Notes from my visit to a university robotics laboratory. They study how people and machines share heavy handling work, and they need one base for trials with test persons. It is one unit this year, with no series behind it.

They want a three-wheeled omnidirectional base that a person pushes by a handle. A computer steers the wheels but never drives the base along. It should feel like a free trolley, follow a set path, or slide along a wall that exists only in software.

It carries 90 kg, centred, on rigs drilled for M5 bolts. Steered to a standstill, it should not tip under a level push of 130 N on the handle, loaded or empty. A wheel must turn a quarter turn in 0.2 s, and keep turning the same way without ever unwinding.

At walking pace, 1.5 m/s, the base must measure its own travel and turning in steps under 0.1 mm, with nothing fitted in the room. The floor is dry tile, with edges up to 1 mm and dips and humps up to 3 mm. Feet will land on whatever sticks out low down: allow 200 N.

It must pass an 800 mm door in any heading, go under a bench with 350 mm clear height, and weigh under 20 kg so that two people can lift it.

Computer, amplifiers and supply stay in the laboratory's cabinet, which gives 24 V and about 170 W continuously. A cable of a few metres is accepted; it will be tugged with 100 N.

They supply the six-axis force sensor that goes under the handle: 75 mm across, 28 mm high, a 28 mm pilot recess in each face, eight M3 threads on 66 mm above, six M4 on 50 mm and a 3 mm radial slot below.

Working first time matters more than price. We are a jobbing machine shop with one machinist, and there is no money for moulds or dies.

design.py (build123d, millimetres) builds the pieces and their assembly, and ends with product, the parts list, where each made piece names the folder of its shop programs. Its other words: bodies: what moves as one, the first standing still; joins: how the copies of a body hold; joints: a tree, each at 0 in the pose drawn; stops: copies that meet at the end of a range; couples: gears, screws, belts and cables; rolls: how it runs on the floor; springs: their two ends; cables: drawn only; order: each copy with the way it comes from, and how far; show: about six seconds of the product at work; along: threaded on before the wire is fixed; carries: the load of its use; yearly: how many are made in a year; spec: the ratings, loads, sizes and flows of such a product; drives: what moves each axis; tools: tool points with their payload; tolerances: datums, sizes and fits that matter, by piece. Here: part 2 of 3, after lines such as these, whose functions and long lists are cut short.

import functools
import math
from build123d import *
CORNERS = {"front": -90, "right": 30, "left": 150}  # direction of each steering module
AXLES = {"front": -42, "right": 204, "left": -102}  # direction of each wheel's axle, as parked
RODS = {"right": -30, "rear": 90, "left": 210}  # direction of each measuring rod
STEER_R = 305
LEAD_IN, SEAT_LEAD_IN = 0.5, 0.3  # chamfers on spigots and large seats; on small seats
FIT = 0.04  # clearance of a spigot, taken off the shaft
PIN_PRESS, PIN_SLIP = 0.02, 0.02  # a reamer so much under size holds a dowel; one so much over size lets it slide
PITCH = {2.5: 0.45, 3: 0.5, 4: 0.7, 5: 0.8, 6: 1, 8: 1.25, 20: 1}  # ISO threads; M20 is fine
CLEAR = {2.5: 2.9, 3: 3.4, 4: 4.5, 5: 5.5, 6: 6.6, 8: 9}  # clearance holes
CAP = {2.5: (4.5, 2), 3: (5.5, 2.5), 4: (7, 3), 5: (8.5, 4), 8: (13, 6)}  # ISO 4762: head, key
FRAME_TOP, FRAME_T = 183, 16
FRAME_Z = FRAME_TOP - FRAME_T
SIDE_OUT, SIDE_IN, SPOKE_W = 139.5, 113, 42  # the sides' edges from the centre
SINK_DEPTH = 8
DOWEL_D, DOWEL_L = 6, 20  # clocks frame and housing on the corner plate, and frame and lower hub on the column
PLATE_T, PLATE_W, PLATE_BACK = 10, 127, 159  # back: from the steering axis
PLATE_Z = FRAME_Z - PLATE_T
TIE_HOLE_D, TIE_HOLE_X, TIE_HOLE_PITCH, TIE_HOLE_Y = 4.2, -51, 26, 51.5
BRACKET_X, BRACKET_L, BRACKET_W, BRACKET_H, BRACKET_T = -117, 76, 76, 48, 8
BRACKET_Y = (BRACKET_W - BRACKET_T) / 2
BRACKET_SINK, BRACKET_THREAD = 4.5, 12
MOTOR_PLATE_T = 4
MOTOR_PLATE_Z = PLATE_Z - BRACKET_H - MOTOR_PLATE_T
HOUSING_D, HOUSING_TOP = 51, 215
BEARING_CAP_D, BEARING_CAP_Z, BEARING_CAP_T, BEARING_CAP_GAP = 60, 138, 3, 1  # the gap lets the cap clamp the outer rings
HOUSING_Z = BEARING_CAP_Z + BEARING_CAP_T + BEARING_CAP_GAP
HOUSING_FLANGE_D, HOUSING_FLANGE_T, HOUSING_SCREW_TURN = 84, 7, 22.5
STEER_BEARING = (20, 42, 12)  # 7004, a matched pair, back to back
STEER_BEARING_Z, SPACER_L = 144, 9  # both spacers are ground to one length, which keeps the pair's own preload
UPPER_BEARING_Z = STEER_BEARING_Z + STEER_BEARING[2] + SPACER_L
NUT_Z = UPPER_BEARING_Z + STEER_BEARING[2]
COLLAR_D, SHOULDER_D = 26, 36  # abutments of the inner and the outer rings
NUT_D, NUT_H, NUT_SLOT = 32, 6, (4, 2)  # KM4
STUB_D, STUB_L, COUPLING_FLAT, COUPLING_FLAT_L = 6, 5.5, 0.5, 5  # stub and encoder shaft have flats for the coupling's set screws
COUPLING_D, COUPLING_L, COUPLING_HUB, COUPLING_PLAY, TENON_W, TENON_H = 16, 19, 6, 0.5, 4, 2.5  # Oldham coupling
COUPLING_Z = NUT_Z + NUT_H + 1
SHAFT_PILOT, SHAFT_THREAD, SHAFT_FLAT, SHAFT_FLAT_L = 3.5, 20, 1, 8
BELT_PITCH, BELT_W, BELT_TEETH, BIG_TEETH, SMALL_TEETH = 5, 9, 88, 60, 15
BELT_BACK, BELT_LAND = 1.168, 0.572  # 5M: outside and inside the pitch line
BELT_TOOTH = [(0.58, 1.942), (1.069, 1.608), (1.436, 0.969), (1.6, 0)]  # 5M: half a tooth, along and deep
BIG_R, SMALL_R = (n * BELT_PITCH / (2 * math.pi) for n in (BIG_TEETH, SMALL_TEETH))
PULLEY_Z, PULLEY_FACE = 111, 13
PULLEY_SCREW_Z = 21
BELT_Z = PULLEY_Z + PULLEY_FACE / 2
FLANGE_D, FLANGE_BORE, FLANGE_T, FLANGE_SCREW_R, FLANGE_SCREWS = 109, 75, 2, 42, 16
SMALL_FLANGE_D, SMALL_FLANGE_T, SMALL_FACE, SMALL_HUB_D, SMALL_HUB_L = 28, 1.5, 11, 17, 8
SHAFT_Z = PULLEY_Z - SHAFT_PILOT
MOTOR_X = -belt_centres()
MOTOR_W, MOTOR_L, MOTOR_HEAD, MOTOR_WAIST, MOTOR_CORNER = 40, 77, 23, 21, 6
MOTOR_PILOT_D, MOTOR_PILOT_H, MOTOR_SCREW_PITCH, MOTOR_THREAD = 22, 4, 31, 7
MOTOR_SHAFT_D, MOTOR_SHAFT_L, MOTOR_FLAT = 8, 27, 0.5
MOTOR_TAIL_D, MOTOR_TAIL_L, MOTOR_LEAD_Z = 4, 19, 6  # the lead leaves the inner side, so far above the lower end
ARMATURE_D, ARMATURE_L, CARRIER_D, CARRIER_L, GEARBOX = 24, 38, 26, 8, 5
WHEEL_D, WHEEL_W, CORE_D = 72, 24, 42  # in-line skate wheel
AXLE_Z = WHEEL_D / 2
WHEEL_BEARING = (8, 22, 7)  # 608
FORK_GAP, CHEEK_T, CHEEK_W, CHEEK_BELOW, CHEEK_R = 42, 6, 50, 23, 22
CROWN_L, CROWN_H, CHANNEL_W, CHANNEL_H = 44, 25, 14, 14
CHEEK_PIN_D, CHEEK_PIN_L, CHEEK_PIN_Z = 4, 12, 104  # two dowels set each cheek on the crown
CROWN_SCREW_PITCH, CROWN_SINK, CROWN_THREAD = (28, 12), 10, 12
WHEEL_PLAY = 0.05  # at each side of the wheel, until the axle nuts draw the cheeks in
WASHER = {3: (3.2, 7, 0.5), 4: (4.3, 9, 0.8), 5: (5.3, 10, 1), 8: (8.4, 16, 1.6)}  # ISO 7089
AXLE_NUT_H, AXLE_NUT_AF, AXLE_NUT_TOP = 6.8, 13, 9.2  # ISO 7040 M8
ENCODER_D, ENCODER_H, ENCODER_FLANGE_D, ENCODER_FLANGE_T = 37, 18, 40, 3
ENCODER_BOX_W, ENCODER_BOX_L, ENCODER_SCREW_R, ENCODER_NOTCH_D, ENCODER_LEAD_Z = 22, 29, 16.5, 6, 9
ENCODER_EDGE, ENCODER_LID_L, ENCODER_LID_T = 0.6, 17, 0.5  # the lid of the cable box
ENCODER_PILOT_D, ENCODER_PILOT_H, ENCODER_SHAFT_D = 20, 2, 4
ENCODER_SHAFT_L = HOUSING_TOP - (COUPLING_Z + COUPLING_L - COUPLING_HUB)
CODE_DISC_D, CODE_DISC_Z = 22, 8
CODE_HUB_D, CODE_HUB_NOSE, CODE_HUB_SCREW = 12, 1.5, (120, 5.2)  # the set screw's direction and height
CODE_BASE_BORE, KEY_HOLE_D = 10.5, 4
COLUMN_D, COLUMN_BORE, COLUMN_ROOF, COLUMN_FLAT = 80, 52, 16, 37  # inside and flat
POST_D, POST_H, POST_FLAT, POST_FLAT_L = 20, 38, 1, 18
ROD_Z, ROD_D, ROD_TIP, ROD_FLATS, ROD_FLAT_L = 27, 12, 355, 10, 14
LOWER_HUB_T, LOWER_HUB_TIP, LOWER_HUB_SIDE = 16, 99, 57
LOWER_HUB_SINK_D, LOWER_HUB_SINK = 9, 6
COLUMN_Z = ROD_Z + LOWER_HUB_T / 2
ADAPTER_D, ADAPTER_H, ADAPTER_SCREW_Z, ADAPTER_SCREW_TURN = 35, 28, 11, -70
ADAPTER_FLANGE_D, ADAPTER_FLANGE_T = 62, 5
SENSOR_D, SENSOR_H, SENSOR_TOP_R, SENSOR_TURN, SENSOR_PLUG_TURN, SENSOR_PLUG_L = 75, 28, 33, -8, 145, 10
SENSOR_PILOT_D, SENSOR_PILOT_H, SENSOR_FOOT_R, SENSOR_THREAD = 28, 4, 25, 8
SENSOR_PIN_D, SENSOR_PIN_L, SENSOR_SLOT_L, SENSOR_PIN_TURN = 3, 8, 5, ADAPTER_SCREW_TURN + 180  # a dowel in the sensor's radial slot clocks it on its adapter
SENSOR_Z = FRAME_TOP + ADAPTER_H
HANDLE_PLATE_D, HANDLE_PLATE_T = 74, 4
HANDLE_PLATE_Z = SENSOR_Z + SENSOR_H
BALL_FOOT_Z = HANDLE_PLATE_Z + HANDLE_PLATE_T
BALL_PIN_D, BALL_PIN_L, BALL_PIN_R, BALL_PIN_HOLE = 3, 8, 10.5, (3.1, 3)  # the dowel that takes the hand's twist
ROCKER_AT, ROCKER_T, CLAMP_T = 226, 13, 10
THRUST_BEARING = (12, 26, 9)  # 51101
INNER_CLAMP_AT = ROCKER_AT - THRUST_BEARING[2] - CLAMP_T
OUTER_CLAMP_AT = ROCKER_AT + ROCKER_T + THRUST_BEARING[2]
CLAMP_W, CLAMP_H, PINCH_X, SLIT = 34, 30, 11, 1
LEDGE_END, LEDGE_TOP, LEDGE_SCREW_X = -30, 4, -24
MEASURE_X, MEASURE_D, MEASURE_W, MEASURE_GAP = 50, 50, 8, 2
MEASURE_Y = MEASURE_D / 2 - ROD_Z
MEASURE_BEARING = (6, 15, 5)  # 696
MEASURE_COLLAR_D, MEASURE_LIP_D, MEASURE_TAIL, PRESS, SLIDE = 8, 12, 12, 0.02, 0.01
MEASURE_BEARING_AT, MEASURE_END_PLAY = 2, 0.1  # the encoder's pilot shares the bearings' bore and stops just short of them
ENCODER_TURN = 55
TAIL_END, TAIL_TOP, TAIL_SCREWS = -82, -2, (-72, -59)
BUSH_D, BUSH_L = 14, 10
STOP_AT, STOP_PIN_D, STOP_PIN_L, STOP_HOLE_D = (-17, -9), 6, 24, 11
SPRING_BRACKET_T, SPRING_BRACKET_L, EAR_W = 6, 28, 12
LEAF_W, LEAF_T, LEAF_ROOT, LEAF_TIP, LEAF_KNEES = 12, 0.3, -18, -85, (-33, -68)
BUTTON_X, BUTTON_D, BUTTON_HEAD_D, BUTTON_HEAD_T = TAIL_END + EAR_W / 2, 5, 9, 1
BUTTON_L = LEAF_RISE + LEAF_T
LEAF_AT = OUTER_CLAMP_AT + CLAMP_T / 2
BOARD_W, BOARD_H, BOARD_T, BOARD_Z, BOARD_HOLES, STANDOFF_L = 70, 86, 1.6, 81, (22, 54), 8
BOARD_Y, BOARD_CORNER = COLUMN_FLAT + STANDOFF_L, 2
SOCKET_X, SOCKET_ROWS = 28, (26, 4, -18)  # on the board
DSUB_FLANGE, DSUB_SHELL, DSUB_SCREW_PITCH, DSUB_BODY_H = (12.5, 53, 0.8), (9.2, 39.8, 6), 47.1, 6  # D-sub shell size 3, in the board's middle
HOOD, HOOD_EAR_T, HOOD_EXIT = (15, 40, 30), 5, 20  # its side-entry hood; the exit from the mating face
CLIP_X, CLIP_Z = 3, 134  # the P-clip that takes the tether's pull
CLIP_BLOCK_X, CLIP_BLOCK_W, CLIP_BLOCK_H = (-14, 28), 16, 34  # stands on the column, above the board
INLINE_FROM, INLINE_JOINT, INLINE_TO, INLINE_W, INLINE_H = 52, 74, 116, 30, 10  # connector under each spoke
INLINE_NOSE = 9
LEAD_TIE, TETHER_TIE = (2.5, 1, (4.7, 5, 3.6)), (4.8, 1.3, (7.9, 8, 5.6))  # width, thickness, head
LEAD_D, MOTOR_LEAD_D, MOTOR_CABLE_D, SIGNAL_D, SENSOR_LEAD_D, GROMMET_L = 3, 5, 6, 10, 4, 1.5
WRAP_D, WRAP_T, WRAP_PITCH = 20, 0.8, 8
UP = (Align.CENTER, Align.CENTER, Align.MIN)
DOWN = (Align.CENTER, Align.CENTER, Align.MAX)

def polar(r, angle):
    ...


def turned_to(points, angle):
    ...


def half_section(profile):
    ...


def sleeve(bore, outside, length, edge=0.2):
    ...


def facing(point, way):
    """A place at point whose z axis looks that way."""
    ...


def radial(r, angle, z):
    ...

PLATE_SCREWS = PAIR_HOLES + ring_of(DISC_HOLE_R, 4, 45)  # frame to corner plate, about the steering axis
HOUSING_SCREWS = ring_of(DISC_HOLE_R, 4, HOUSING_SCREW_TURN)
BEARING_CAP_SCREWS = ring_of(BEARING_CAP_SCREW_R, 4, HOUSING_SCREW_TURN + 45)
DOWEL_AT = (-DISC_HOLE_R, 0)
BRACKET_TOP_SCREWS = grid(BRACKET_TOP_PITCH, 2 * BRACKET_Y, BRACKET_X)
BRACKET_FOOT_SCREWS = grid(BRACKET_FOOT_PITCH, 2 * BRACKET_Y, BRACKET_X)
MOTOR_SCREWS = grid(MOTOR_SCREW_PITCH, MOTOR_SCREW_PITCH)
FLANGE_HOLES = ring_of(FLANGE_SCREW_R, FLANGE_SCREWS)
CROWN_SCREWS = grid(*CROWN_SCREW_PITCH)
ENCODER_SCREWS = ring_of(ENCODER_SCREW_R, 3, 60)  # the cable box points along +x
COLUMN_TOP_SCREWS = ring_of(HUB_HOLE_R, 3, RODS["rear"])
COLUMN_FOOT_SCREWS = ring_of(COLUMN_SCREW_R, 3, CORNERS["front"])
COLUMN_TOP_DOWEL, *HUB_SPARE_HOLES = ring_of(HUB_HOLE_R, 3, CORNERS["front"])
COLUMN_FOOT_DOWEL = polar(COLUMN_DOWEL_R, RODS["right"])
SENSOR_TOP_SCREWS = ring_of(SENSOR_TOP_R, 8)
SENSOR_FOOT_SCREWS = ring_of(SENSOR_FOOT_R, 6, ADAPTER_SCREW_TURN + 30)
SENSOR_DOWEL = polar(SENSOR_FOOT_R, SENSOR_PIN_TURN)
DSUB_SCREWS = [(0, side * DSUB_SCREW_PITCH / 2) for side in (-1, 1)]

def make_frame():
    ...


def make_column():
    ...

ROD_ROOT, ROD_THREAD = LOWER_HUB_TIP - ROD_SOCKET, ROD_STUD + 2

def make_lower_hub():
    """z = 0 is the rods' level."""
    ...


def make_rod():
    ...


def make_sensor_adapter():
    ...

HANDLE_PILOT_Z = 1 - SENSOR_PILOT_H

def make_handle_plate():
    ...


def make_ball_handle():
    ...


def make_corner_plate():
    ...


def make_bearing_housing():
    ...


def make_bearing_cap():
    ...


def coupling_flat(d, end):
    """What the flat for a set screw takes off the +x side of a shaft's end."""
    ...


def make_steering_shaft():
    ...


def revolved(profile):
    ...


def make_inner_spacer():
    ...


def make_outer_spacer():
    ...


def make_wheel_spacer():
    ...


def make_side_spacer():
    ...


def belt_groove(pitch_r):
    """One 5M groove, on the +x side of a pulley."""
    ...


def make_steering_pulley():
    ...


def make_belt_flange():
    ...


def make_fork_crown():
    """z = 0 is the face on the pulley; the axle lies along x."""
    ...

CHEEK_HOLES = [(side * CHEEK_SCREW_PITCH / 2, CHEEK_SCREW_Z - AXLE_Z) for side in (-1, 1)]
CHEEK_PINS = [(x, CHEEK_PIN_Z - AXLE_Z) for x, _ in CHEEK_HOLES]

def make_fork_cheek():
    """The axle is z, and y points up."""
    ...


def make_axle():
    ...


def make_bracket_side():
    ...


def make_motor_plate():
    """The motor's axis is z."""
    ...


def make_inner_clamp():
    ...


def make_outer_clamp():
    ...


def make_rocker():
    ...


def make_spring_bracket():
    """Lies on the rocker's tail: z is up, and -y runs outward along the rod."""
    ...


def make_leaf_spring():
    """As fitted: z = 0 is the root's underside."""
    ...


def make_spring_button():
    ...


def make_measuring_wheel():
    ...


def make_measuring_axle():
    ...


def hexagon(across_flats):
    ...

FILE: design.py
def screw(head, d, length, top, key, deep):
    """A socket screw from its head's half section; the shank points to -z."""
    socket = Plane.XY.offset(top) * hexagon(key)
    with BuildPart() as piece:
        revolve(half_section([(0, -length), (d, -length, min(0.12 * d, 0.6)), *head, (0, top)]), Axis.Z)
        extrude(socket, amount=-deep, mode=Mode.SUBTRACT)
    return piece.part


@functools.cache
def make_cap_screw(d, length):  # ISO 4762
    head, key = CAP[d]
    return screw([(d, 0), (head, 0), (head, d, 0.1 * d)], d, length, d, key, 0.55 * d)


def make_button_screw(length):  # ISO 7380 M3
    return screw([(3, 0), (5.7, 0), (5.7, 0.25), (5.2, 0.66), (4, 1.25), (2.5, 1.65)], 3, length, 1.65, 2, 1.1)


def make_countersunk_screw(d, length):  # ISO 10642
    return screw([(d, -0.62 * d), (2.24 * d, 0)], d, length, 0, 2 * d / 3, 0.44 * d)


def make_set_screw(d, length):  # ISO 4026
    return screw([(d, 0)], d, length, 0, d / 2, min(0.39 * length, 0.5 * d))


def make_axle_nut():  # ISO 7040 M8
    outline = hexagon(AXLE_NUT_AF)
    with BuildPart() as nut:
        revolve(half_section([(8, 0), (AXLE_NUT_AF, 0), (15.2, 0.8), (15.2, AXLE_NUT_H - 0.8), (AXLE_NUT_AF, AXLE_NUT_H), (12.2, AXLE_NUT_H), (12.2, AXLE_NUT_TOP, 0.9), (8, AXLE_NUT_TOP)]), Axis.Z)
        extrude(outline, amount=AXLE_NUT_TOP, mode=Mode.INTERSECT)
    return nut.part


def make_washer(d):  # ISO 7089
    bore, outside, thick = WASHER[d]
    return revolved([(bore, 0), (outside, 0), (outside, thick), (bore, thick)])


def make_dowel(d, length):  # ISO 2338
    return revolved([(0, 0), (d, 0, 0.1 * d), (d, length, 0.1 * d), (0, length)])


def make_stop_pin():  # ISO 8734
    lead = STOP_PIN_D / 5
    with BuildPart() as pin:
        revolve(half_section([(0, 0), (STOP_PIN_D - 2 * lead * math.tan(math.radians(15)), 0), (STOP_PIN_D, lead), (STOP_PIN_D, STOP_PIN_L), (0, STOP_PIN_L)]), Axis.Z)
        fillet(pin.edges().sort_by(Axis.Z)[-1], 0.08 * STOP_PIN_D)  # the end that is struck
    return pin.part


STANDOFF_M, STANDOFF_STUD, STANDOFF_AF, STANDOFF_DEPTH = 3, 6, 5.5, 6


def make_standoff():
    undercut = 1.5 * PITCH[STANDOFF_M]
    with BuildPart() as standoff:
        Cylinder(0.59 * STANDOFF_AF, STANDOFF_L, align=UP)
        chamfer(standoff.edges().filter_by(GeomType.CIRCLE), 0.08 * STANDOFF_AF)
        with BuildSketch():
            RegularPolygon(STANDOFF_AF / 2, 6, major_radius=False, rotation=30)
        extrude(amount=STANDOFF_L, mode=Mode.INTERSECT)
        with Locations((0, 0, STANDOFF_L)):
            Cylinder(STANDOFF_M / 2, STANDOFF_DEPTH, align=DOWN, mode=Mode.SUBTRACT)
        Cylinder(STANDOFF_M / 2 - 0.65 * PITCH[STANDOFF_M], undercut, align=DOWN)
        with Locations((0, 0, -undercut)):
            Cylinder(STANDOFF_M / 2, STANDOFF_STUD - undercut, align=DOWN)
        chamfer(standoff.edges().group_by(Axis.Z)[0], 0.6 * PITCH[STANDOFF_M])
    return standoff.part


def make_inner_ring(size, split, edge=0.3):
    bore, _, width = size
    return revolved([(bore, 0, edge), (split, 0), (split, width), (bore, width, edge)])


def make_outer_ring(size, split, edge=0.3):
    """With its balls and shields."""
    _, outside, width = size
    return revolved([(split, 0), (outside, 0, edge), (outside, width, edge), (split, width)])


THRUST_BORE, THRUST_OD, THRUST_H = THRUST_BEARING
THRUST_BALL, THRUST_BALLS, THRUST_RACE = 4.762, 11, (THRUST_BORE + THRUST_OD) / 4


def thrust_washer(bore, outside):
    with BuildPart() as washer:
        Cylinder(outside / 2, (THRUST_H - 0.55 * THRUST_BALL) / 2, align=UP)
        Cylinder(bore / 2, THRUST_H, mode=Mode.SUBTRACT)
        fillet(washer.edges().filter_by(GeomType.CIRCLE).group_by(Axis.Z)[0], 0.3)
        with Locations((0, 0, THRUST_H / 2 + 0.02 * THRUST_BALL - 0.02)):
            Torus(THRUST_RACE, 0.52 * THRUST_BALL, mode=Mode.SUBTRACT)  # the groove that the balls run in
    return washer.part


def make_thrust_housing_washer():
    return thrust_washer(THRUST_BORE + 1, THRUST_OD)


def make_thrust_shaft_washer():
    return Location((0, 0, THRUST_H), (180, 0, 0)) * thrust_washer(THRUST_BORE, THRUST_OD - 0.2)


def make_thrust_balls():
    with BuildPart() as balls:
        Cylinder(THRUST_RACE + 0.58 * THRUST_BALL, 0.35 * THRUST_BALL)  # the cage
        Cylinder(THRUST_RACE - 0.58 * THRUST_BALL, THRUST_H, mode=Mode.SUBTRACT)
        with PolarLocations(THRUST_RACE, THRUST_BALLS):
            Sphere(THRUST_BALL / 2)
    return Pos(0, 0, THRUST_H / 2) * balls.part


def make_bush():
    return revolved(sleeve(ROD_D, BUSH_D, BUSH_L))


def make_lock_nut():  # KM4
    with BuildPart() as nut:
        revolve(half_section([(STEER_BEARING[0], 0), (COLLAR_D, 0), (NUT_D, NUT_H / 4), (NUT_D, NUT_H, LEAD_IN), (STEER_BEARING[0], NUT_H)]), Axis.Z)
        with PolarLocations(NUT_D / 2, 4):
            Box(2 * NUT_SLOT[1], NUT_SLOT[0], NUT_H, align=UP, mode=Mode.SUBTRACT)
    return nut.part


# ---------------------------------------------------------------- bought: drive, wheel, sensors
def make_motor_case():
    """z = 0 is the mounting face."""
    with BuildPart() as case:
        with BuildSketch():
            RectangleRounded(MOTOR_W, MOTOR_W, 1.5)
        extrude(amount=-MOTOR_L)
        with BuildSketch(Plane.XY.offset(-MOTOR_HEAD)):  # the waist below the gearbox
            with PolarLocations(MOTOR_W / math.sqrt(2), 4, 45):
                Rectangle(MOTOR_CORNER * math.sqrt(2), MOTOR_W)
        extrude(amount=-MOTOR_WAIST, mode=Mode.SUBTRACT)
        Cylinder(MOTOR_PILOT_D / 2, MOTOR_PILOT_H, align=UP)
        with Locations(radial(MOTOR_W / 2, 180, MOTOR_LEAD_Z - MOTOR_L)):  # the lead's grommet
            Cylinder(MOTOR_LEAD_D / 2 + 2, GROMMET_L, align=UP)
        revolve(half_section([(0, MOTOR_PILOT_H), (MOTOR_SHAFT_D + 0.06, MOTOR_PILOT_H), (MOTOR_SHAFT_D + 0.06, 0.05 - CARRIER_L), (CARRIER_D + 1, 0.05 - CARRIER_L), (CARRIER_D + 1, -0.05 - 2 * CARRIER_L),
                              (MOTOR_TAIL_D + 0.06, -0.05 - 2 * CARRIER_L), (MOTOR_TAIL_D + 0.06, 0.05 - MOTOR_HEAD - 4), (ARMATURE_D + 1, 0.05 - MOTOR_HEAD - 4),
                              (ARMATURE_D + 1, -0.05 - MOTOR_HEAD - 4 - ARMATURE_L), (MOTOR_TAIL_D + 0.06, -0.05 - MOTOR_HEAD - 4 - ARMATURE_L), (MOTOR_TAIL_D + 0.06, -MOTOR_L), (0, -MOTOR_L)]),
                Axis.Z, mode=Mode.SUBTRACT)
        with Locations(*MOTOR_SCREWS):
            Hole(3 / 2, MOTOR_THREAD)
    return case.part


def make_motor_rotor():
    with BuildPart() as rotor:
        with Locations((0, 0, -2 * CARRIER_L - 0.2)):
            Cylinder(MOTOR_TAIL_D / 2, MOTOR_L + MOTOR_TAIL_L - 2 * CARRIER_L - 0.2, align=DOWN)
        with Locations((0, 0, -MOTOR_HEAD - 4)):
            Cylinder(ARMATURE_D / 2, ARMATURE_L, align=DOWN)
    return rotor.part


SMALL_PULLEY_Z = BELT_Z - SMALL_FACE / 2 - SMALL_FLANGE_T
SMALL_SCREW_Z = SMALL_FACE + 2 * SMALL_FLANGE_T + SMALL_HUB_L / 2


def make_motor_output():
    with BuildPart() as output:
        revolve(half_section([(0, -2 * CARRIER_L), (CARRIER_D, -2 * CARRIER_L), (CARRIER_D, -CARRIER_L), (MOTOR_SHAFT_D, -CARRIER_L), (MOTOR_SHAFT_D, MOTOR_SHAFT_L, LEAD_IN), (0, MOTOR_SHAFT_L)]), Axis.Z)
        with Locations((MOTOR_FLAT - MOTOR_SHAFT_D / 2, 0, MOTOR_SHAFT_L)):
            Box(MOTOR_SHAFT_D, MOTOR_SHAFT_D, MOTOR_SHAFT_L / 2, align=(Align.MAX, Align.CENTER, Align.MAX), mode=Mode.SUBTRACT)
    return output.part


def make_motor_pulley():
    groove, tip, top = belt_groove(SMALL_R), 2 * (SMALL_R - BELT_LAND), SMALL_FACE + 2 * SMALL_FLANGE_T
    with BuildPart() as pulley:
        revolve(half_section([(MOTOR_SHAFT_D, 0), (SMALL_FLANGE_D, 0), (SMALL_FLANGE_D, SMALL_FLANGE_T), (tip, SMALL_FLANGE_T), (tip, top - SMALL_FLANGE_T), (SMALL_FLANGE_D, top - SMALL_FLANGE_T),
                              (SMALL_FLANGE_D, top), (SMALL_HUB_D, top), (SMALL_HUB_D, top + SMALL_HUB_L), (MOTOR_SHAFT_D, top + SMALL_HUB_L)]), Axis.Z)
        with BuildSketch(Plane.XY.offset(SMALL_FLANGE_T)):
            with PolarLocations(0, SMALL_TEETH, 180):
                add(groove)
        extrude(amount=SMALL_FACE, mode=Mode.SUBTRACT)
        with Locations(radial(0, 180, SMALL_SCREW_Z)):
            Cylinder(4 / 2, SMALL_HUB_D, align=UP, mode=Mode.SUBTRACT)
    return pulley.part


def on_belt(s, out):
    """The point s along the belt's pitch line from the steering pulley's outermost groove, and out outside that line."""
    lean = math.asin((BIG_R - SMALL_R) / -MOTOR_X)
    wrap, run, length = math.pi / 2 + lean, -MOTOR_X * math.cos(lean), BELT_TEETH * BELT_PITCH
    s %= length
    side, s = (1, s) if s <= length / 2 else (-1, length - s)
    straight = min(max(s - BIG_R * wrap, 0), run)
    if straight < run:
        turn = min(s / BIG_R, wrap)
        return (BIG_R + out) * math.cos(turn) - straight * math.sin(wrap), side * ((BIG_R + out) * math.sin(turn) + straight * math.cos(wrap))
    turn = wrap + (s - BIG_R * wrap - run) / SMALL_R
    return MOTOR_X + (SMALL_R + out) * math.cos(turn), side * (SMALL_R + out) * math.sin(turn)


def make_belt():
    half = [(u, -BELT_LAND - deep) for u, deep in BELT_TOOTH]
    teeth = [on_belt(k * BELT_PITCH + u, out) for k in range(BELT_TEETH) for u, out in [(-u, out) for u, out in half[::-1]] + half]
    lean = math.asin((BIG_R - SMALL_R) / -MOTOR_X)
    leaves = BIG_R * (math.pi / 2 + lean)
    meets = leaves - MOTOR_X * math.cos(lean)
    a, b, c, d = (on_belt(s, BELT_BACK) for s in (leaves, meets, -meets, -leaves))
    with BuildPart() as belt:
        with BuildLine() as back:
            Line(a, b)
            ThreePointArc(b, on_belt(BELT_TEETH * BELT_PITCH / 2, BELT_BACK), c)
            Line(c, d)
            ThreePointArc(d, on_belt(0, BELT_BACK), a)
        extrude(Face(back.wire(), [Wire.make_polygon(teeth)]), amount=BELT_W, dir=(0, 0, 1))
    return belt.part


def make_tyre():
    with BuildPart() as tyre:
        with BuildSketch(Plane.XZ):
            with Locations((CORE_D / 2, 0)):
                Ellipse((WHEEL_D - CORE_D) / 2, WHEEL_W / 2)
                Rectangle(WHEEL_D, WHEEL_W, align=(Align.MAX, Align.CENTER), mode=Mode.SUBTRACT)
        revolve(axis=Axis.Z)
    return tyre.part


def make_wheel_core():
    seat, half, floor = WHEEL_BEARING[1] - 0.08, WHEEL_W / 2, WHEEL_W / 2 - WHEEL_BEARING[2]
    with BuildPart() as core:
        revolve(half_section([(seat, -half), (CORE_D, -half), (CORE_D, half), (seat, half), (seat, floor), (seat - 4, floor), (seat - 4, -floor), (seat, -floor)]), Axis.Z)
        with BuildSketch():  # windows between the spokes
            with PolarLocations((CORE_D + seat) / 4 + 0.5, 6):
                SlotOverall(12, 4.5, rotation=90)
        extrude(amount=half, both=True, mode=Mode.SUBTRACT)
    return core.part


def encoder_case(bore):
    """z = 0 is the mounting face; the lead leaves the box along +x."""
    with BuildPart() as case:
        with BuildSketch(Plane.XY.offset(ENCODER_FLANGE_T)):
            Circle(ENCODER_D / 2)
            Rectangle(ENCODER_BOX_L, ENCODER_BOX_W, align=(Align.MIN, Align.CENTER))
            with PolarLocations(ENCODER_SCREW_R + 2, 3, 60):
                SlotCenterToCenter(4, ENCODER_NOTCH_D, mode=Mode.SUBTRACT)
        extrude(amount=ENCODER_H - ENCODER_FLANGE_T)
        chamfer(case.edges().group_by(Axis.Z)[-1], ENCODER_EDGE)
        with Locations((ENCODER_BOX_L - ENCODER_EDGE, 0, ENCODER_H)):
            Box(ENCODER_LID_L, ENCODER_BOX_W - 2 * ENCODER_EDGE, ENCODER_LID_T, align=(Align.MAX, Align.CENTER, Align.MIN))
        Cylinder(ENCODER_FLANGE_D / 2, ENCODER_FLANGE_T, align=UP)
        with Locations(facing((ENCODER_BOX_L, 0, ENCODER_LEAD_Z), (1, 0, 0))):  # the lead's grommet
            Cylinder(LEAD_D, GROMMET_L, align=UP)
        with Locations(*[(x, y, ENCODER_FLANGE_T) for x, y in ENCODER_SCREWS]):
            Hole(CLEAR[2.5] / 2, ENCODER_FLANGE_T)
        Cylinder(bore / 2, MEASURE_TAIL + 1, align=UP, mode=Mode.SUBTRACT)
        with Locations((0, 0, CODE_DISC_Z - 0.05)):
            Cylinder(CODE_DISC_D / 2 + 0.5, 1.1, align=UP, mode=Mode.SUBTRACT)
    return case.part


def make_steering_encoder_case():
    body = encoder_case(ENCODER_SHAFT_D + 0.06)
    with BuildPart() as case:
        add(body)
        revolve(half_section([(ENCODER_SHAFT_D + 0.06, 0), (ENCODER_SHAFT_D + 0.06, -ENCODER_PILOT_H), (ENCODER_PILOT_D - FIT, -ENCODER_PILOT_H, 0.3), (ENCODER_PILOT_D - FIT, 0)]), Axis.Z)
    return case.part


def make_steering_encoder_shaft():
    with BuildPart() as shaft:
        revolve(half_section([(0, -ENCODER_SHAFT_L), (ENCODER_SHAFT_D, -ENCODER_SHAFT_L, 0.3), (ENCODER_SHAFT_D, CODE_DISC_Z), (CODE_DISC_D, CODE_DISC_Z), (CODE_DISC_D, CODE_DISC_Z + 1),
                              (0, CODE_DISC_Z + 1)]), Axis.Z)
        add(coupling_flat(ENCODER_SHAFT_D, -ENCODER_SHAFT_L), mode=Mode.SUBTRACT)
    return shaft.part


def make_measuring_encoder_case():
    body, pilot, end = encoder_case(CODE_BASE_BORE), MEASURE_BEARING[1] - FIT / 2, MEASURE_END_PLAY - MEASURE_BEARING_AT
    with BuildPart() as case:
        add(body)
        revolve(half_section([(MEASURE_LIP_D, 0), (MEASURE_LIP_D, end), (pilot, end, SEAT_LEAD_IN), (pilot, 0)]), Axis.Z)  # the pilot centres the read head on the disc
        with Locations((0, 0, CODE_HUB_NOSE - 0.5)):
            Cylinder(CODE_HUB_D / 2 + 1, CODE_DISC_Z - CODE_HUB_NOSE + 0.5, align=UP, mode=Mode.SUBTRACT)
        with Locations(radial(0, *CODE_HUB_SCREW)):  # for the hexagon key
            Cylinder(KEY_HOLE_D / 2, ENCODER_D, align=UP, mode=Mode.SUBTRACT)
    return case.part


def make_measuring_encoder_hub():
    bore = MEASURE_BEARING[0] + FIT / 2
    with BuildPart() as hub:
        revolve(half_section([(bore, -MEASURE_BEARING_AT, 0.3), (MEASURE_COLLAR_D, -MEASURE_BEARING_AT), (MEASURE_COLLAR_D, CODE_HUB_NOSE), (CODE_HUB_D, CODE_HUB_NOSE), (CODE_HUB_D, CODE_DISC_Z), (CODE_DISC_D, CODE_DISC_Z),
                              (CODE_DISC_D, CODE_DISC_Z + 1), (bore, CODE_DISC_Z + 1)]), Axis.Z)
        with Locations(radial(0, *CODE_HUB_SCREW)):
            Cylinder(3 / 2, CODE_HUB_D, align=UP, mode=Mode.SUBTRACT)
    return hub.part


def make_coupling_hub(bore, tenon_turn):
    """z = 0 is the face that the shaft goes into; the set screw lies along +x."""
    with BuildPart() as hub:
        Cylinder(COUPLING_D / 2, COUPLING_HUB + TENON_H, align=UP, rotation=(0, 0, 45))
        with Locations((0, 0, COUPLING_HUB)):  # the tenon's flanks
            with PolarLocations(TENON_W / 2, 2, tenon_turn + 90):
                Box(COUPLING_D, 2 * COUPLING_D, TENON_H, align=(Align.MIN, Align.CENTER, Align.MIN), mode=Mode.SUBTRACT)
        chamfer(hub.edges().group_by(Axis.Z)[-1].filter_by(GeomType.LINE), SEAT_LEAD_IN)
        revolve(half_section([(0, 0), (bore + 2 * SEAT_LEAD_IN, 0), (bore, SEAT_LEAD_IN), (bore, COUPLING_HUB), (0, COUPLING_HUB)]), Axis.Z, mode=Mode.SUBTRACT)
        with Locations(radial(0, 0, COUPLING_HUB / 2)):
            Cylinder(3 / 2, COUPLING_D, align=UP, mode=Mode.SUBTRACT)
    return hub.part


def make_coupling_disc():
    thick = COUPLING_L - 2 * COUPLING_HUB - COUPLING_PLAY
    with BuildPart() as disc:
        Cylinder(COUPLING_D / 2, thick, align=UP)
        with Locations(Location(), Location((0, 0, thick), (0, 0, 90))):  # a slot for each hub's tenon
            Box(2 * COUPLING_D, TENON_W, 2 * TENON_H + 0.2, mode=Mode.SUBTRACT)
    return disc.part


SENSOR_TOP_HOLES = turned_to(SENSOR_TOP_SCREWS, SENSOR_TURN)


def make_force_sensor():
    with BuildPart() as sensor:
        revolve(half_section([(0, SENSOR_PILOT_H), (SENSOR_PILOT_D, SENSOR_PILOT_H), (SENSOR_PILOT_D, 0, LEAD_IN), (SENSOR_D, 0, 1), (SENSOR_D, SENSOR_H, LEAD_IN),
                              (SENSOR_PILOT_D, SENSOR_H, LEAD_IN), (SENSOR_PILOT_D, SENSOR_H - SENSOR_PILOT_H), (0, SENSOR_H - SENSOR_PILOT_H)]), Axis.Z)
        with Locations(radial(SENSOR_D / 2 - 1, SENSOR_PLUG_TURN, SENSOR_H / 2 - 6)):
            Cylinder(4.5, SENSOR_PLUG_L + 1, align=UP)
        with Locations(*[(x, y, SENSOR_H) for x, y in SENSOR_TOP_HOLES]):
            Cylinder(3 / 2, SENSOR_THREAD, align=DOWN, mode=Mode.SUBTRACT)
        with Locations(*SENSOR_FOOT_SCREWS):
            Cylinder(4 / 2, SENSOR_THREAD + 1, align=UP, mode=Mode.SUBTRACT)
        with BuildSketch():
            with Locations(SENSOR_DOWEL):
                SlotOverall(SENSOR_SLOT_L, SENSOR_PIN_D + PIN_SLIP, rotation=SENSOR_PIN_TURN)
        extrude(amount=SENSOR_PIN_L / 2, mode=Mode.SUBTRACT)
    return sensor.part


# ---------------------------------------------------------------- bought: wiring
def make_inline_receptacle():
    """Ends the motor's lead, and is tied under a spoke: x runs outward from the robot's centre, z = 0 is the spoke's underside."""
    with BuildPart() as receptacle:
        with Locations((INLINE_JOINT, 0, -INLINE_H / 2)):
            Box(INLINE_TO - INLINE_JOINT, INLINE_W, INLINE_H, align=(Align.MIN, Align.CENTER, Align.CENTER))
            Box(INLINE_NOSE + 1, INLINE_W - 4, INLINE_H - 4, align=(Align.MIN, Align.CENTER, Align.CENTER), mode=Mode.SUBTRACT)
        with Locations(*[(INLINE_TO - 14, side * INLINE_W / 2, -INLINE_H / 2) for side in (-1, 1)]):  # windows
            Box(12, 3, INLINE_H - 5, mode=Mode.SUBTRACT)
    return receptacle.part


def make_inline_plug():
    """Ends a motor cable of the tether."""
    with BuildPart() as plug:
        with Locations((INLINE_JOINT, 0, -INLINE_H / 2)):
            Box(INLINE_JOINT - INLINE_FROM, INLINE_W, INLINE_H, align=(Align.MAX, Align.CENTER, Align.CENTER))
            Box(INLINE_NOSE, INLINE_W - 4, INLINE_H - 4, align=(Align.MIN, Align.CENTER, Align.CENTER))
        with Locations(*[(INLINE_JOINT - x, side * INLINE_W / 2, -INLINE_H / 2) for side in (-1, 1) for x in (8, 16)]):  # finger grips
            Box(2, 2, INLINE_H, mode=Mode.SUBTRACT)
    return plug.part


DSUB_FACE = DSUB_BODY_H + DSUB_FLANGE[2] + DSUB_SHELL[2]


def dsub_section(inside):
    """The D of the shell, so far inside its outer skin."""
    with BuildSketch(mode=Mode.PRIVATE) as section:
        Trapezoid(DSUB_SHELL[1] - 2 * inside, DSUB_SHELL[0] - 2 * inside, 80, rotation=90)
        fillet(section.vertices(), 2.5 - inside)
    return section.sketch


def make_tether_header():
    """z = 0 is the board's top; the long side lies along y."""
    skin, hollow = dsub_section(0), dsub_section(0.4)
    with BuildPart() as header:
        Box(DSUB_FLANGE[0] - 2, DSUB_SHELL[1], DSUB_BODY_H, align=UP)
        with Locations((0, 0, DSUB_BODY_H)):
            Box(*DSUB_FLANGE, align=UP)
        with BuildSketch(Plane.XY.offset(DSUB_FACE)):
            add(skin)
            add(hollow, mode=Mode.SUBTRACT)
        extrude(amount=-DSUB_SHELL[2])
        with BuildSketch():  # posts for the jack screws
            with Locations(*DSUB_SCREWS):
                RegularPolygon(4.8 / 2, 6, major_radius=False)
        extrude(amount=DSUB_FACE)
    return header.part


def make_tether_plug():
    """In its hood, where it sits on the header; the cable leaves along +y."""
    nose = dsub_section(0.45)
    with BuildPart() as plug:
        with BuildSketch(Plane.XY.offset(DSUB_FACE)):
            add(nose)
        extrude(amount=0.5 - DSUB_SHELL[2])
        with Locations((0, 0, DSUB_FACE)):
            Box(*HOOD, align=UP)
            Box(HOOD[0], DSUB_FLANGE[1] + 2, HOOD_EAR_T, align=UP)
        with Locations(*[(x, y, DSUB_FACE + HOOD_EAR_T) for x, y in DSUB_SCREWS]):  # heads of the captive jack screws
            Cylinder(2.5, 4, align=UP)
        with Locations(facing((0, HOOD[1] / 2, DSUB_FACE + HOOD_EXIT), (0, 1, 0))):  # the cable's clamp
            Cylinder(SIGNAL_D / 2 + 2, GROMMET_L, align=UP)
    return plug.part


P_CLIP_D, P_CLIP_W, P_CLIP_T, P_CLIP_LINER, P_CLIP_BEND = 16, 12, 0.8, 1.5, 1.5  # its size, one under the bundle's so that it squeezes; the band, its rubber, the upper leg's bend
P_CLIP_HOLE, P_CLIP_HX, P_CLIP_END, P_CLIP_GAP = 5.3, 17.5, 23.5, 0.2  # screw and legs' end from the bundle's axis; between the legs
P_CLIP_RUN, P_CLIP_ARC, P_CLIP_WIDE = 7, 294, 14.4  # the rubber on the lower leg, round the loop, and across
P_CLIP_AXIS, P_CLIP_LEGS = P_CLIP_D / 2 + P_CLIP_LINER + P_CLIP_T, 2 * P_CLIP_T + P_CLIP_GAP


def make_clip_band():
    """The lower leg lies on z = 0, and the bundle runs along y."""
    half = P_CLIP_T / 2
    loop, bend, upper = P_CLIP_AXIS - half, P_CLIP_BEND + half, P_CLIP_LEGS - half
    fall = math.degrees(math.asin((P_CLIP_AXIS - upper - bend) / (loop + bend)))
    knee = polar(loop + bend, fall)[0]
    with BuildPart() as band:
        with BuildLine(Plane.XZ) as path:
            Line((P_CLIP_END, half), (0, half))
            CenterArc((0, P_CLIP_AXIS), loop, -90, -270 - fall)
            CenterArc((knee, upper + bend), bend, 180 - fall, 90 + fall)
            Line((knee, upper), (P_CLIP_END, upper))
        with BuildSketch(Plane(origin=(P_CLIP_END, 0, half), x_dir=(0, 1, 0), z_dir=(-1, 0, 0))):
            Rectangle(P_CLIP_W, P_CLIP_T)
        sweep(path=path.line)
        with Locations((P_CLIP_HX, 0)):
            Hole(P_CLIP_HOLE / 2)
        fillet(band.edges().filter_by(Axis.Z).group_by(Axis.X)[-1], 0.4 * P_CLIP_W)
    return band.part


def make_clip_liner():
    with BuildPart() as liner:
        with BuildSketch(Plane.YZ) as channel:  # a channel that grips the band's edges
            with Locations((0, P_CLIP_LINER / 2)):
                Rectangle(P_CLIP_WIDE, 2 * P_CLIP_T + P_CLIP_LINER)
            with Locations((0, P_CLIP_T / 2)):
                Rectangle(P_CLIP_W + 0.1, P_CLIP_T + 0.1, mode=Mode.SUBTRACT)
            Rectangle(P_CLIP_W - 4, 2 * P_CLIP_T, mode=Mode.SUBTRACT)
        extrude(amount=P_CLIP_RUN)
        revolve(channel.sketch, axis=Axis((0, 0, P_CLIP_AXIS), (0, 1, 0)), revolution_arc=P_CLIP_ARC)
        split(bisect_by=Plane.XY)  # the screw presses the lips flat
    return liner.part


HEADERS = {"steering": (5.8, 15, 7), "measuring": (5.8, 12.5, 7)}  # XH 5, XH 4
PLUG_H = 6


def make_header(kind):
    x, y, z = HEADERS[kind]
    with BuildPart() as header:
        Box(x, y, z, align=UP)
        with Locations((0, 0, z)):
            Box(x - 2, y - 2, z - 2, align=DOWN, mode=Mode.SUBTRACT)
    return header.part


def make_header_plug(kind):
    x, y, z = HEADERS[kind]
    with BuildPart() as plug:
        with Locations((0, 0, z)):
            Box(x - 2, y - 2, z - 2, align=DOWN)
            Box(x, y, PLUG_H, align=UP)
    return plug.part


def cable_tie(bundle, head, size=LEAD_TIE):
    """A strap drawn tight round the sketch bundle; head: where its head sits, and the way that it looks."""
    width, thick, block = size
    with BuildPart() as tie:
        with BuildSketch():
            add(bundle)
            offset(amount=thick)
            add(bundle, mode=Mode.SUBTRACT)
        extrude(amount=width / 2, both=True)
        with Locations(Location(Plane(origin=head[0], x_dir=(0, 0, 1), z_dir=head[1]))):
            Box(*block, align=UP)
    return tie.part


def outline(*corners):
    return Face(Wire.make_polygon(corners))


def make_spoke_tie():
    w, c = SPOKE_W / 2, INLINE_W / 2
    return cable_tie(outline((w, 0), (w, FRAME_T), (-w, FRAME_T), (-w, 0), (-c, -INLINE_H), (c, -INLINE_H)), ((10, FRAME_T), (0, 1)))


def make_rod_tie():
    rod, lead = ROD_D / 2, LEAD_D / 2 + 0.4
    rise = math.degrees(math.asin((rod - lead) / (rod + lead)))
    (a, b), (c, d) = polar(rod, rise), polar(lead, rise)
    with BuildSketch() as bundle:
        with BuildLine():
            ThreePointArc((-a, b), (0, -rod), (a, b))
            Line((a, b), (c, rod + lead + d))
            ThreePointArc((c, rod + lead + d), (0, rod + 2 * lead), (-c, rod + lead + d))
            Line((-c, rod + lead + d), (-a, b))
        make_face()
    return cable_tie(bundle.sketch, ((rod, 0), (1, 0)))


def make_plate_tie():
    w = (TIE_HOLE_PITCH - TIE_HOLE_D) / 2 + 0.5
    return cable_tie(outline((w, 0), (w, PLATE_T + 0.2), (2, PLATE_T + LEAD_D + 0.2), (-2, PLATE_T + LEAD_D + 0.2), (-w, PLATE_T + 0.2), (-w, 0)), ((0, 0), (0, -1)))


def make_motor_tie():
    w, c = MOTOR_W / 2, MOTOR_W / 2 - MOTOR_CORNER
    return cable_tie(outline((w, -c), (w, c), (c, w), (-c, w), (-w, c), (-w - MOTOR_LEAD_D - 0.2, 3), (-w - MOTOR_LEAD_D - 0.2, -3), (-w, -c), (-c, -w), (c, -w)), ((0, w), (0, 1)))


WRAP_ARC = [(18, 91, 173), (52, 119, 202), (89, 149, 220)]  # the tether's rise through the rear window
TETHER = [(124, 186, 207), (151, 219, 156), (150, 238, 102), (128, 274, 77), (102, 305, 104), (96, 322, 146), (119, 340, 173), (147, 354, 185), (175, 368, 193), (205, 380, 198)]
TETHER_TIE_X = 27  # a tie keeps it from chafing on the frame's rear side
BUNDLE_TIE_AT = 7  # the point of its free run where its cables are tied together


def make_spiral_wrap():
    arc = Edge.make_three_point_arc(*WRAP_ARC)
    turns = round(arc.length / WRAP_PITCH)
    with BuildPart() as wrap:
        with BuildSketch(Plane(origin=arc @ 0, z_dir=arc % 0)):
            Circle(WRAP_D / 2)
            Circle(WRAP_D / 2 - WRAP_T, mode=Mode.SUBTRACT)
        sweep(path=arc)
        with Locations(*[facing(arc @ (k / turns), arc % (k / turns) + Vector(0, 0, -0.3)) for k in range(1, turns)]):  # the gaps between its turns
            Cylinder(WRAP_D, 1.5, arc_size=320, align=None, mode=Mode.SUBTRACT)
    return wrap.part


def make_tether_tie():
    """Round the frame's rear side and the tether, which crosses it aslant: x is the robot's y, and y is up."""
    arc = Edge.make_three_point_arc(*WRAP_ARC)
    centre = min((arc @ (k / 200) for k in range(201)), key=lambda p: abs(p.X - TETHER_TIE_X))
    ahead = arc.tangent_at(centre)
    with BuildSketch() as bundle:
        with Locations((SIDE_IN, FRAME_Z)):
            Rectangle(SIDE_OUT - SIDE_IN, FRAME_T, align=(Align.MIN, Align.MIN))
        with Locations((centre.Y, centre.Z)):
            Ellipse((WRAP_D + TETHER_TIE[0]) / 2 / ahead.X, WRAP_D / 2 + 0.1, rotation=math.degrees(math.atan2(ahead.Z, ahead.Y)))
        make_hull()
    return cable_tie(bundle.sketch, (((SIDE_IN + SIDE_OUT) / 2, FRAME_Z), (0, -1)), TETHER_TIE)


def make_bundle_tie():
    with BuildSketch() as bundle:
        Circle(WRAP_D / 2 - WRAP_T)
    return cable_tie(bundle.sketch, ((WRAP_D / 2 - WRAP_T, 0), (1, 0)))


# ---------------------------------------------------------------- places
def up(z, turn=0):
    return Location((0, 0, z), (0, 0, turn))


def under(x, y, z):
    """A screw that goes in from below."""
    return Location((x, y, z), (180, 0, 0))


MODULES = [Rot(0, 0, a) * Pos(STEER_R, 0, 0) for a in CORNERS.values()]
FORKS = [module * Rot(0, 0, AXLES[name] - a) for module, (name, a) in zip(MODULES, CORNERS.items())]
MOTORS = [module * Pos(MOTOR_X, 0, MOTOR_PLATE_Z) for module in MODULES]
ALONG_X = Location(Plane(origin=(0, 0, 0), x_dir=(0, 1, 0), z_dir=(1, 0, 0)))
HUBS = [fork * up(AXLE_Z) * ALONG_X for fork in FORKS]  # z along the axle, y up
HUB_SIDES = [hub * Rot(0, turn, 0) for hub in HUBS for turn in (0, 180)]
UNITS = [up(ROD_Z, a) * ALONG_X for a in RODS.values()]  # z along the rod, y up
UPRIGHT = Rot(-90, 0, 0)  # in a unit: z up

MEASURES = [unit * Pos(MEASURE_X, MEASURE_Y, ROCKER_AT) for unit in UNITS]
MEASURE_ENCODERS = [place * Rot(0, 0, ENCODER_TURN) * Rot(180, 0, 0) for place in MEASURES]
STEER_ENCODERS = [module * up(HOUSING_TOP, 180) for module in MODULES]
COUPLINGS = [(fork * up(COUPLING_Z), fork * under(0, 0, COUPLING_Z + COUPLING_L)) for fork in FORKS]  # the hubs on stub and encoder
THRUSTS = [unit * place for unit in UNITS for place in (under(0, 0, ROCKER_AT), up(ROCKER_AT + ROCKER_T))]  # from the rocker toward the clamp
SPOKES = [up(FRAME_Z, a) for a in CORNERS.values()]
BOARD = Location(Plane(origin=(0, BOARD_Y, BOARD_Z), x_dir=(-1, 0, 0), z_dir=(0, 1, 0)))
CLIP_BLOCK = Location(Plane(origin=(0, COLUMN_FLAT, CLIP_Z), x_dir=(1, 0, 0), z_dir=(0, 1, 0)))
CLIP = CLIP_BLOCK * Pos(CLIP_X, 0, CLIP_BLOCK_H)
BUNDLE_TIE = facing(TETHER[BUNDLE_TIE_AT], Vector(TETHER[BUNDLE_TIE_AT + 1]) - Vector(TETHER[BUNDLE_TIE_AT - 1]))
STEER_SOCKETS = [(-SOCKET_X, SOCKET_ROWS[1]), (-SOCKET_X, SOCKET_ROWS[0]), (SOCKET_X, SOCKET_ROWS[0])]
MEASURE_SOCKETS = [(-SOCKET_X, SOCKET_ROWS[2]), (SOCKET_X, SOCKET_ROWS[2]), (SOCKET_X, SOCKET_ROWS[1])]
CHEEK_OUT = FORK_GAP / 2 + CHEEK_T

if __name__ == "__main__":
    corner_plate, housing, shaft, pulley, flange = make_corner_plate(), make_bearing_housing(), make_steering_shaft(), make_steering_pulley(), make_belt_flange()
    crown, cheek, axle, bracket_side, motor_plate = make_fork_crown(), make_fork_cheek(), make_axle(), make_bracket_side(), make_motor_plate()
    inner_spacer, outer_spacer, wheel_spacer, side_spacer = make_inner_spacer(), make_outer_spacer(), make_wheel_spacer(), make_side_spacer()
    rod, inner_clamp, outer_clamp, rocker, spring_bracket = make_rod(), make_inner_clamp(), make_outer_clamp(), make_rocker(), make_spring_bracket()
    leaf, button, measuring_wheel, measuring_axle = make_leaf_spring(), make_spring_button(), make_measuring_wheel(), make_measuring_axle()
    motor_case, motor_rotor, motor_output, motor_pulley, belt = make_motor_case(), make_motor_rotor(), make_motor_output(), make_motor_pulley(), make_belt()
    tyre, core, bearing_cap, lock_nut, bush = make_tyre(), make_wheel_core(), make_bearing_cap(), make_lock_nut(), make_bush()
    lower_coupling, coupling_disc, upper_coupling = make_coupling_hub(STUB_D, 0), make_coupling_disc(), make_coupling_hub(ENCODER_SHAFT_D, 90)
    steer_inner, steer_outer = make_inner_ring(STEER_BEARING, 28.5, 0.6), make_outer_ring(STEER_BEARING, 29, 0.6)
    wheel_inner, wheel_outer = make_inner_ring(WHEEL_BEARING, 12.5), make_outer_ring(WHEEL_BEARING, 13)
    small_inner, small_outer = make_inner_ring(MEASURE_BEARING, 8.9, 0.2), make_outer_ring(MEASURE_BEARING, 9.4)
    shaft_washer, thrust_balls, housing_washer = make_thrust_shaft_washer(), make_thrust_balls(), make_thrust_housing_washer()
    steer_case, steer_disc, measure_case, measure_disc = make_steering_encoder_case(), make_steering_encoder_shaft(), make_measuring_encoder_case(), make_measuring_encoder_hub()
    axle_nut, axle_washer, tension_washer, leaf_washer, standoff = make_axle_nut(), make_washer(8), make_washer(4), make_washer(3), make_standoff()
    dowel, cheek_dowel, stop_pin, button_screw, sunk_screw = make_dowel(DOWEL_D, DOWEL_L), make_dowel(CHEEK_PIN_D, CHEEK_PIN_L), make_stop_pin(), make_button_screw(6), make_countersunk_screw(3, 10)
    hub_screw, small_pulley_screw, coupling_screw = make_set_screw(5, 16), make_set_screw(4, 5), make_set_screw(3, 4)
    receptacle, plug, spoke_tie, rod_tie, plate_tie, motor_tie = make_inline_receptacle(), make_inline_plug(), make_spoke_tie(), make_rod_tie(), make_plate_tie(), make_motor_tie()
    header, header_plug = ({kind: make(kind) for kind in HEADERS} for make in (make_header, make_header_plug))

    assembly = Compound(children=[
        up(FRAME_Z) * make_frame(),  # Frame-1
        up(COLUMN_Z) * make_column(),  # Column-1
        up(ROD_Z) * make_lower_hub(),  # Lower hub-1
        up(FRAME_TOP) * make_sensor_adapter(),  # Sensor adapter-1
        up(SENSOR_Z) * make_force_sensor(),  # Force sensor-1
        up(HANDLE_PLATE_Z, SENSOR_TURN) * make_handle_plate(),  # Handle plate-1
        up(BALL_FOOT_Z, SENSOR_TURN) * make_ball_handle(),  # Ball handle-1
        Pos(*polar(BALL_PIN_R, SENSOR_TURN), BALL_FOOT_Z + BALL_PIN_HOLE[1] - 0.5 - BALL_PIN_L) * make_dowel(BALL_PIN_D, BALL_PIN_L),  # Handle dowel-1
        under(0, 0, HANDLE_PLATE_Z + HANDLE_PILOT_Z) * make_countersunk_screw(6, 16),  # Handle screw-1
        radial(POST_D / 2 - POST_FLAT + 8, ADAPTER_SCREW_TURN, FRAME_TOP + ADAPTER_SCREW_Z) * make_set_screw(6, 8),  # Adapter set screw-1
        Pos(*SENSOR_DOWEL, SENSOR_Z - ADAPTER_FLANGE_T) * make_dowel(SENSOR_PIN_D, SENSOR_PIN_L),  # Sensor dowel-1
        *[Pos(*point, z - DOWEL_L / 2) * dowel for point, z in ((COLUMN_TOP_DOWEL, FRAME_Z), (COLUMN_FOOT_DOWEL, COLUMN_Z))],  # Column dowel
        *[Pos(x, y, FRAME_TOP - SINK_DEPTH) * make_cap_screw(5, 16) for x, y in COLUMN_TOP_SCREWS],  # Column screw
        *[under(x, y, COLUMN_Z - LOWER_HUB_T + LOWER_HUB_SINK) * make_cap_screw(5, 20) for x, y in COLUMN_FOOT_SCREWS],  # Lower hub screw
        *[under(x, y, SENSOR_Z - ADAPTER_FLANGE_T) * make_cap_screw(4, 12) for x, y in SENSOR_FOOT_SCREWS],  # Sensor screw
        *[Pos(x, y, HANDLE_PLATE_Z + HANDLE_PLATE_T) * make_cap_screw(3, 10) for x, y in SENSOR_TOP_HOLES],  # Handle plate screw

        *[m * up(PLATE_Z) * corner_plate for m in MODULES],  # Corner plate
        *[m * up(HOUSING_Z) * housing for m in MODULES],  # Bearing housing
        *[m * Pos(*DOWEL_AT, PLATE_Z + (PLATE_T - DOWEL_L) / 2) * dowel for m in MODULES],  # Dowel
        *[m * Pos(x, y, FRAME_TOP - SINK_DEPTH) * make_cap_screw(5, 16) for m in MODULES for x, y in PLATE_SCREWS],  # Frame screw
        *[m * under(x, y, PLATE_Z - HOUSING_FLANGE_T) * make_cap_screw(5, 16) for m in MODULES for x, y in HOUSING_SCREWS],  # Housing screw
        *[m * up(z) * steer_outer for m in MODULES for z in (STEER_BEARING_Z, UPPER_BEARING_Z)],  # Steering bearing outer ring
        *[f * up(z) * steer_inner for f in FORKS for z in (STEER_BEARING_Z, UPPER_BEARING_Z)],  # Steering bearing inner ring
        *[m * up(UPPER_BEARING_Z - SPACER_L) * outer_spacer for m in MODULES],  # Outer spacer
        *[f * up(UPPER_BEARING_Z - SPACER_L) * inner_spacer for f in FORKS],  # Inner spacer
        *[m * up(BEARING_CAP_Z) * bearing_cap for m in MODULES],  # Bearing cap
        *[m * under(x, y, BEARING_CAP_Z) * sunk_screw for m in MODULES for x, y in BEARING_CAP_SCREWS],  # Bearing cap screw
        *[f * up(SHAFT_Z) * shaft for f in FORKS],  # Steering shaft
        *[f * up(NUT_Z) * lock_nut for f in FORKS],  # Lock nut
        *[lower * lower_coupling for lower, _ in COUPLINGS],  # Encoder coupling
        *[lower * up(COUPLING_HUB) * coupling_disc for lower, _ in COUPLINGS],  # Coupling disc
        *[upper * upper_coupling for _, upper in COUPLINGS],  # Upper coupling hub
        *[c * radial(bore / 2 - COUPLING_FLAT + 4, 0, COUPLING_HUB / 2) * coupling_screw for hubs in COUPLINGS for c, bore in zip(hubs, (STUB_D, ENCODER_SHAFT_D))],  # Coupling set screw
        *[e * steer_case for e in STEER_ENCODERS],  # Steering encoder case
        *[f * up(HOUSING_TOP) * steer_disc for f in FORKS],  # Steering encoder shaft
        *[e * Pos(x, y, ENCODER_FLANGE_T) * make_cap_screw(2.5, 8) for e in STEER_ENCODERS + MEASURE_ENCODERS for x, y in ENCODER_SCREWS],  # Encoder screw

        *[f * up(PULLEY_Z) * pulley for f in FORKS],  # Steering pulley
        *[f * radial(STEER_BEARING[0] / 2 - SHAFT_FLAT + 16, 0, PULLEY_Z + PULLEY_SCREW_Z) * hub_screw for f in FORKS],  # Pulley set screw
        *[f * up(z) * flange for f in FORKS for z in (PULLEY_Z - FLANGE_T, PULLEY_Z + PULLEY_FACE)],  # Belt flange
        *[f * Pos(x, y, PULLEY_Z + PULLEY_FACE + FLANGE_T) * make_cap_screw(3, 8) for f in FORKS for x, y in FLANGE_HOLES],  # Upper flange screw
        *[f * under(x, y, PULLEY_Z - FLANGE_T) * button_screw for f in FORKS for x, y in FLANGE_HOLES[::4]],  # Lower flange screw
        *[f * up(PULLEY_Z) * crown for f in FORKS],  # Fork crown
        *[f * under(x, y, PULLEY_Z - CROWN_H + CROWN_SINK) * make_cap_screw(5, 25) for f in FORKS for x, y in CROWN_SCREWS],  # Crown screw
        *[f * under(0, 0, PULLEY_Z - CROWN_H + CHANNEL_H) * make_cap_screw(8, 25) for f in FORKS],  # Shaft screw
        *[s * up(FORK_GAP / 2) * cheek for s in HUB_SIDES],  # Fork cheek
        *[s * Pos(x, y, CHEEK_OUT) * make_cap_screw(5, 16) for s in HUB_SIDES for x, y in CHEEK_HOLES],  # Cheek screw
        *[s * Pos(x, y, CHEEK_OUT - CHEEK_PIN_L) * cheek_dowel for s in HUB_SIDES for x, y in CHEEK_PINS],  # Cheek dowel
        *[h * axle for h in HUBS],  # Axle
        *[s * up(CHEEK_OUT) * axle_washer for s in HUB_SIDES],  # Axle washer
        *[s * up(CHEEK_OUT + WASHER[8][2]) * axle_nut for s in HUB_SIDES],  # Axle nut
        *[s * up(WHEEL_W / 2 + WHEEL_PLAY) * side_spacer for s in HUB_SIDES],  # Side spacer
        *[h * up(WHEEL_BEARING[2] - WHEEL_W / 2) * wheel_spacer for h in HUBS],  # Wheel spacer
        *[s * up(WHEEL_W / 2 - WHEEL_BEARING[2]) * wheel_inner for s in HUB_SIDES],  # Wheel bearing inner ring
        *[s * up(WHEEL_W / 2 - WHEEL_BEARING[2]) * wheel_outer for s in HUB_SIDES],  # Wheel bearing outer ring
        *[h * core for h in HUBS],  # Wheel core
        *[h * tyre for h in HUBS],  # Tyre

        *[m * Pos(BRACKET_X, side * BRACKET_Y, PLATE_Z - BRACKET_H) * bracket_side for m in MODULES for side in (-1, 1)],  # Bracket side
        *[m * Pos(x, y, FRAME_Z - BRACKET_SINK) * make_cap_screw(4, 16) for m in MODULES for x, y in BRACKET_TOP_SCREWS],  # Bracket screw
        *[m * motor_plate for m in MOTORS],  # Motor plate
        *[m * under(x, y, MOTOR_PLATE_Z) * tension_washer for m in MODULES for x, y in BRACKET_FOOT_SCREWS],  # Tension washer
        *[m * under(x, y, MOTOR_PLATE_Z - WASHER[4][2]) * make_cap_screw(4, 12) for m in MODULES for x, y in BRACKET_FOOT_SCREWS],  # Tension screw
        *[m * motor_case for m in MOTORS],  # Motor case
        *[m * motor_rotor for m in MOTORS],  # Motor rotor
        *[m * motor_output for m in MOTORS],  # Motor output shaft
        *[m * Pos(x, y, MOTOR_PLATE_T) * sunk_screw for m in MOTORS for x, y in MOTOR_SCREWS],  # Motor screw
        *[m * up(SMALL_PULLEY_Z - MOTOR_PLATE_Z) * motor_pulley for m in MOTORS],  # Motor pulley
        *[m * radial(MOTOR_SHAFT_D / 2 - MOTOR_FLAT + 5, 180, SMALL_PULLEY_Z + SMALL_SCREW_Z - MOTOR_PLATE_Z) * small_pulley_screw for m in MOTORS],  # Motor pulley set screw
        *[m * up(BELT_Z - BELT_W / 2) * belt for m in MODULES],  # Belt

        *[u * up(ROD_ROOT) * rod for u in UNITS],  # Rod
        *[u * up(INNER_CLAMP_AT) * inner_clamp for u in UNITS],  # Inner clamp
        *[u * up(OUTER_CLAMP_AT) * outer_clamp for u in UNITS],  # Outer clamp
        *[u * Pos(PINCH_X, CLAMP_H / 2, at + CLAMP_T / 2) * UPRIGHT * make_cap_screw(4, 25) for u in UNITS for at in (INNER_CLAMP_AT, OUTER_CLAMP_AT)],  # Pinch screw
        *[u * Pos(*STOP_AT, OUTER_CLAMP_AT + CLAMP_T - STOP_PIN_L) * stop_pin for u in UNITS],  # Stop pin
        *[t * shaft_washer for t in THRUSTS],  # Thrust bearing shaft washer
        *[t * thrust_balls for t in THRUSTS],  # Thrust bearing balls
        *[t * housing_washer for t in THRUSTS],  # Thrust bearing housing washer
        *[u * up(ROCKER_AT) * rocker for u in UNITS],  # Rocker
        *[u * up(ROCKER_AT + (ROCKER_T - BUSH_L) / 2) * bush for u in UNITS],  # Rocker bush
        *[u * Pos(0, TAIL_TOP, ROCKER_AT + ROCKER_T / 2) * UPRIGHT * spring_bracket for u in UNITS],  # Spring bracket
        *[u * Pos(x, TAIL_TOP + SPRING_BRACKET_T, ROCKER_AT + ROCKER_T / 2) * UPRIGHT * make_cap_screw(3, 12) for u in UNITS for x in TAIL_SCREWS],  # Spring bracket screw
        *[u * Pos(0, LEDGE_TOP, LEAF_AT) * UPRIGHT * leaf for u in UNITS],  # Leaf spring
        *[u * Pos(LEDGE_SCREW_X, LEDGE_TOP + LEAF_T, LEAF_AT) * UPRIGHT * leaf_washer for u in UNITS],  # Leaf washer
        *[u * Pos(LEDGE_SCREW_X, LEDGE_TOP + LEAF_T + WASHER[3][2], LEAF_AT) * UPRIGHT * make_cap_screw(3, 6) for u in UNITS],  # Leaf screw
        *[u * Pos(BUTTON_X, LEDGE_TOP, LEAF_AT) * UPRIGHT * button for u in UNITS],  # Spring button
        *[u * Pos(BUTTON_X, LEDGE_TOP + BUTTON_L + BUTTON_HEAD_T, LEAF_AT) * UPRIGHT * make_cap_screw(3, 10) for u in UNITS],  # Button screw
        *[m * up(MEASURE_BEARING_AT + k * MEASURE_BEARING[2]) * small_outer for m in MEASURES for k in (0, 1)],  # Measuring bearing outer ring
        *[m * up(MEASURE_BEARING_AT + k * MEASURE_BEARING[2]) * small_inner for m in MEASURES for k in (0, 1)],  # Measuring bearing inner ring
        *[m * measuring_axle for m in MEASURES],  # Measuring axle
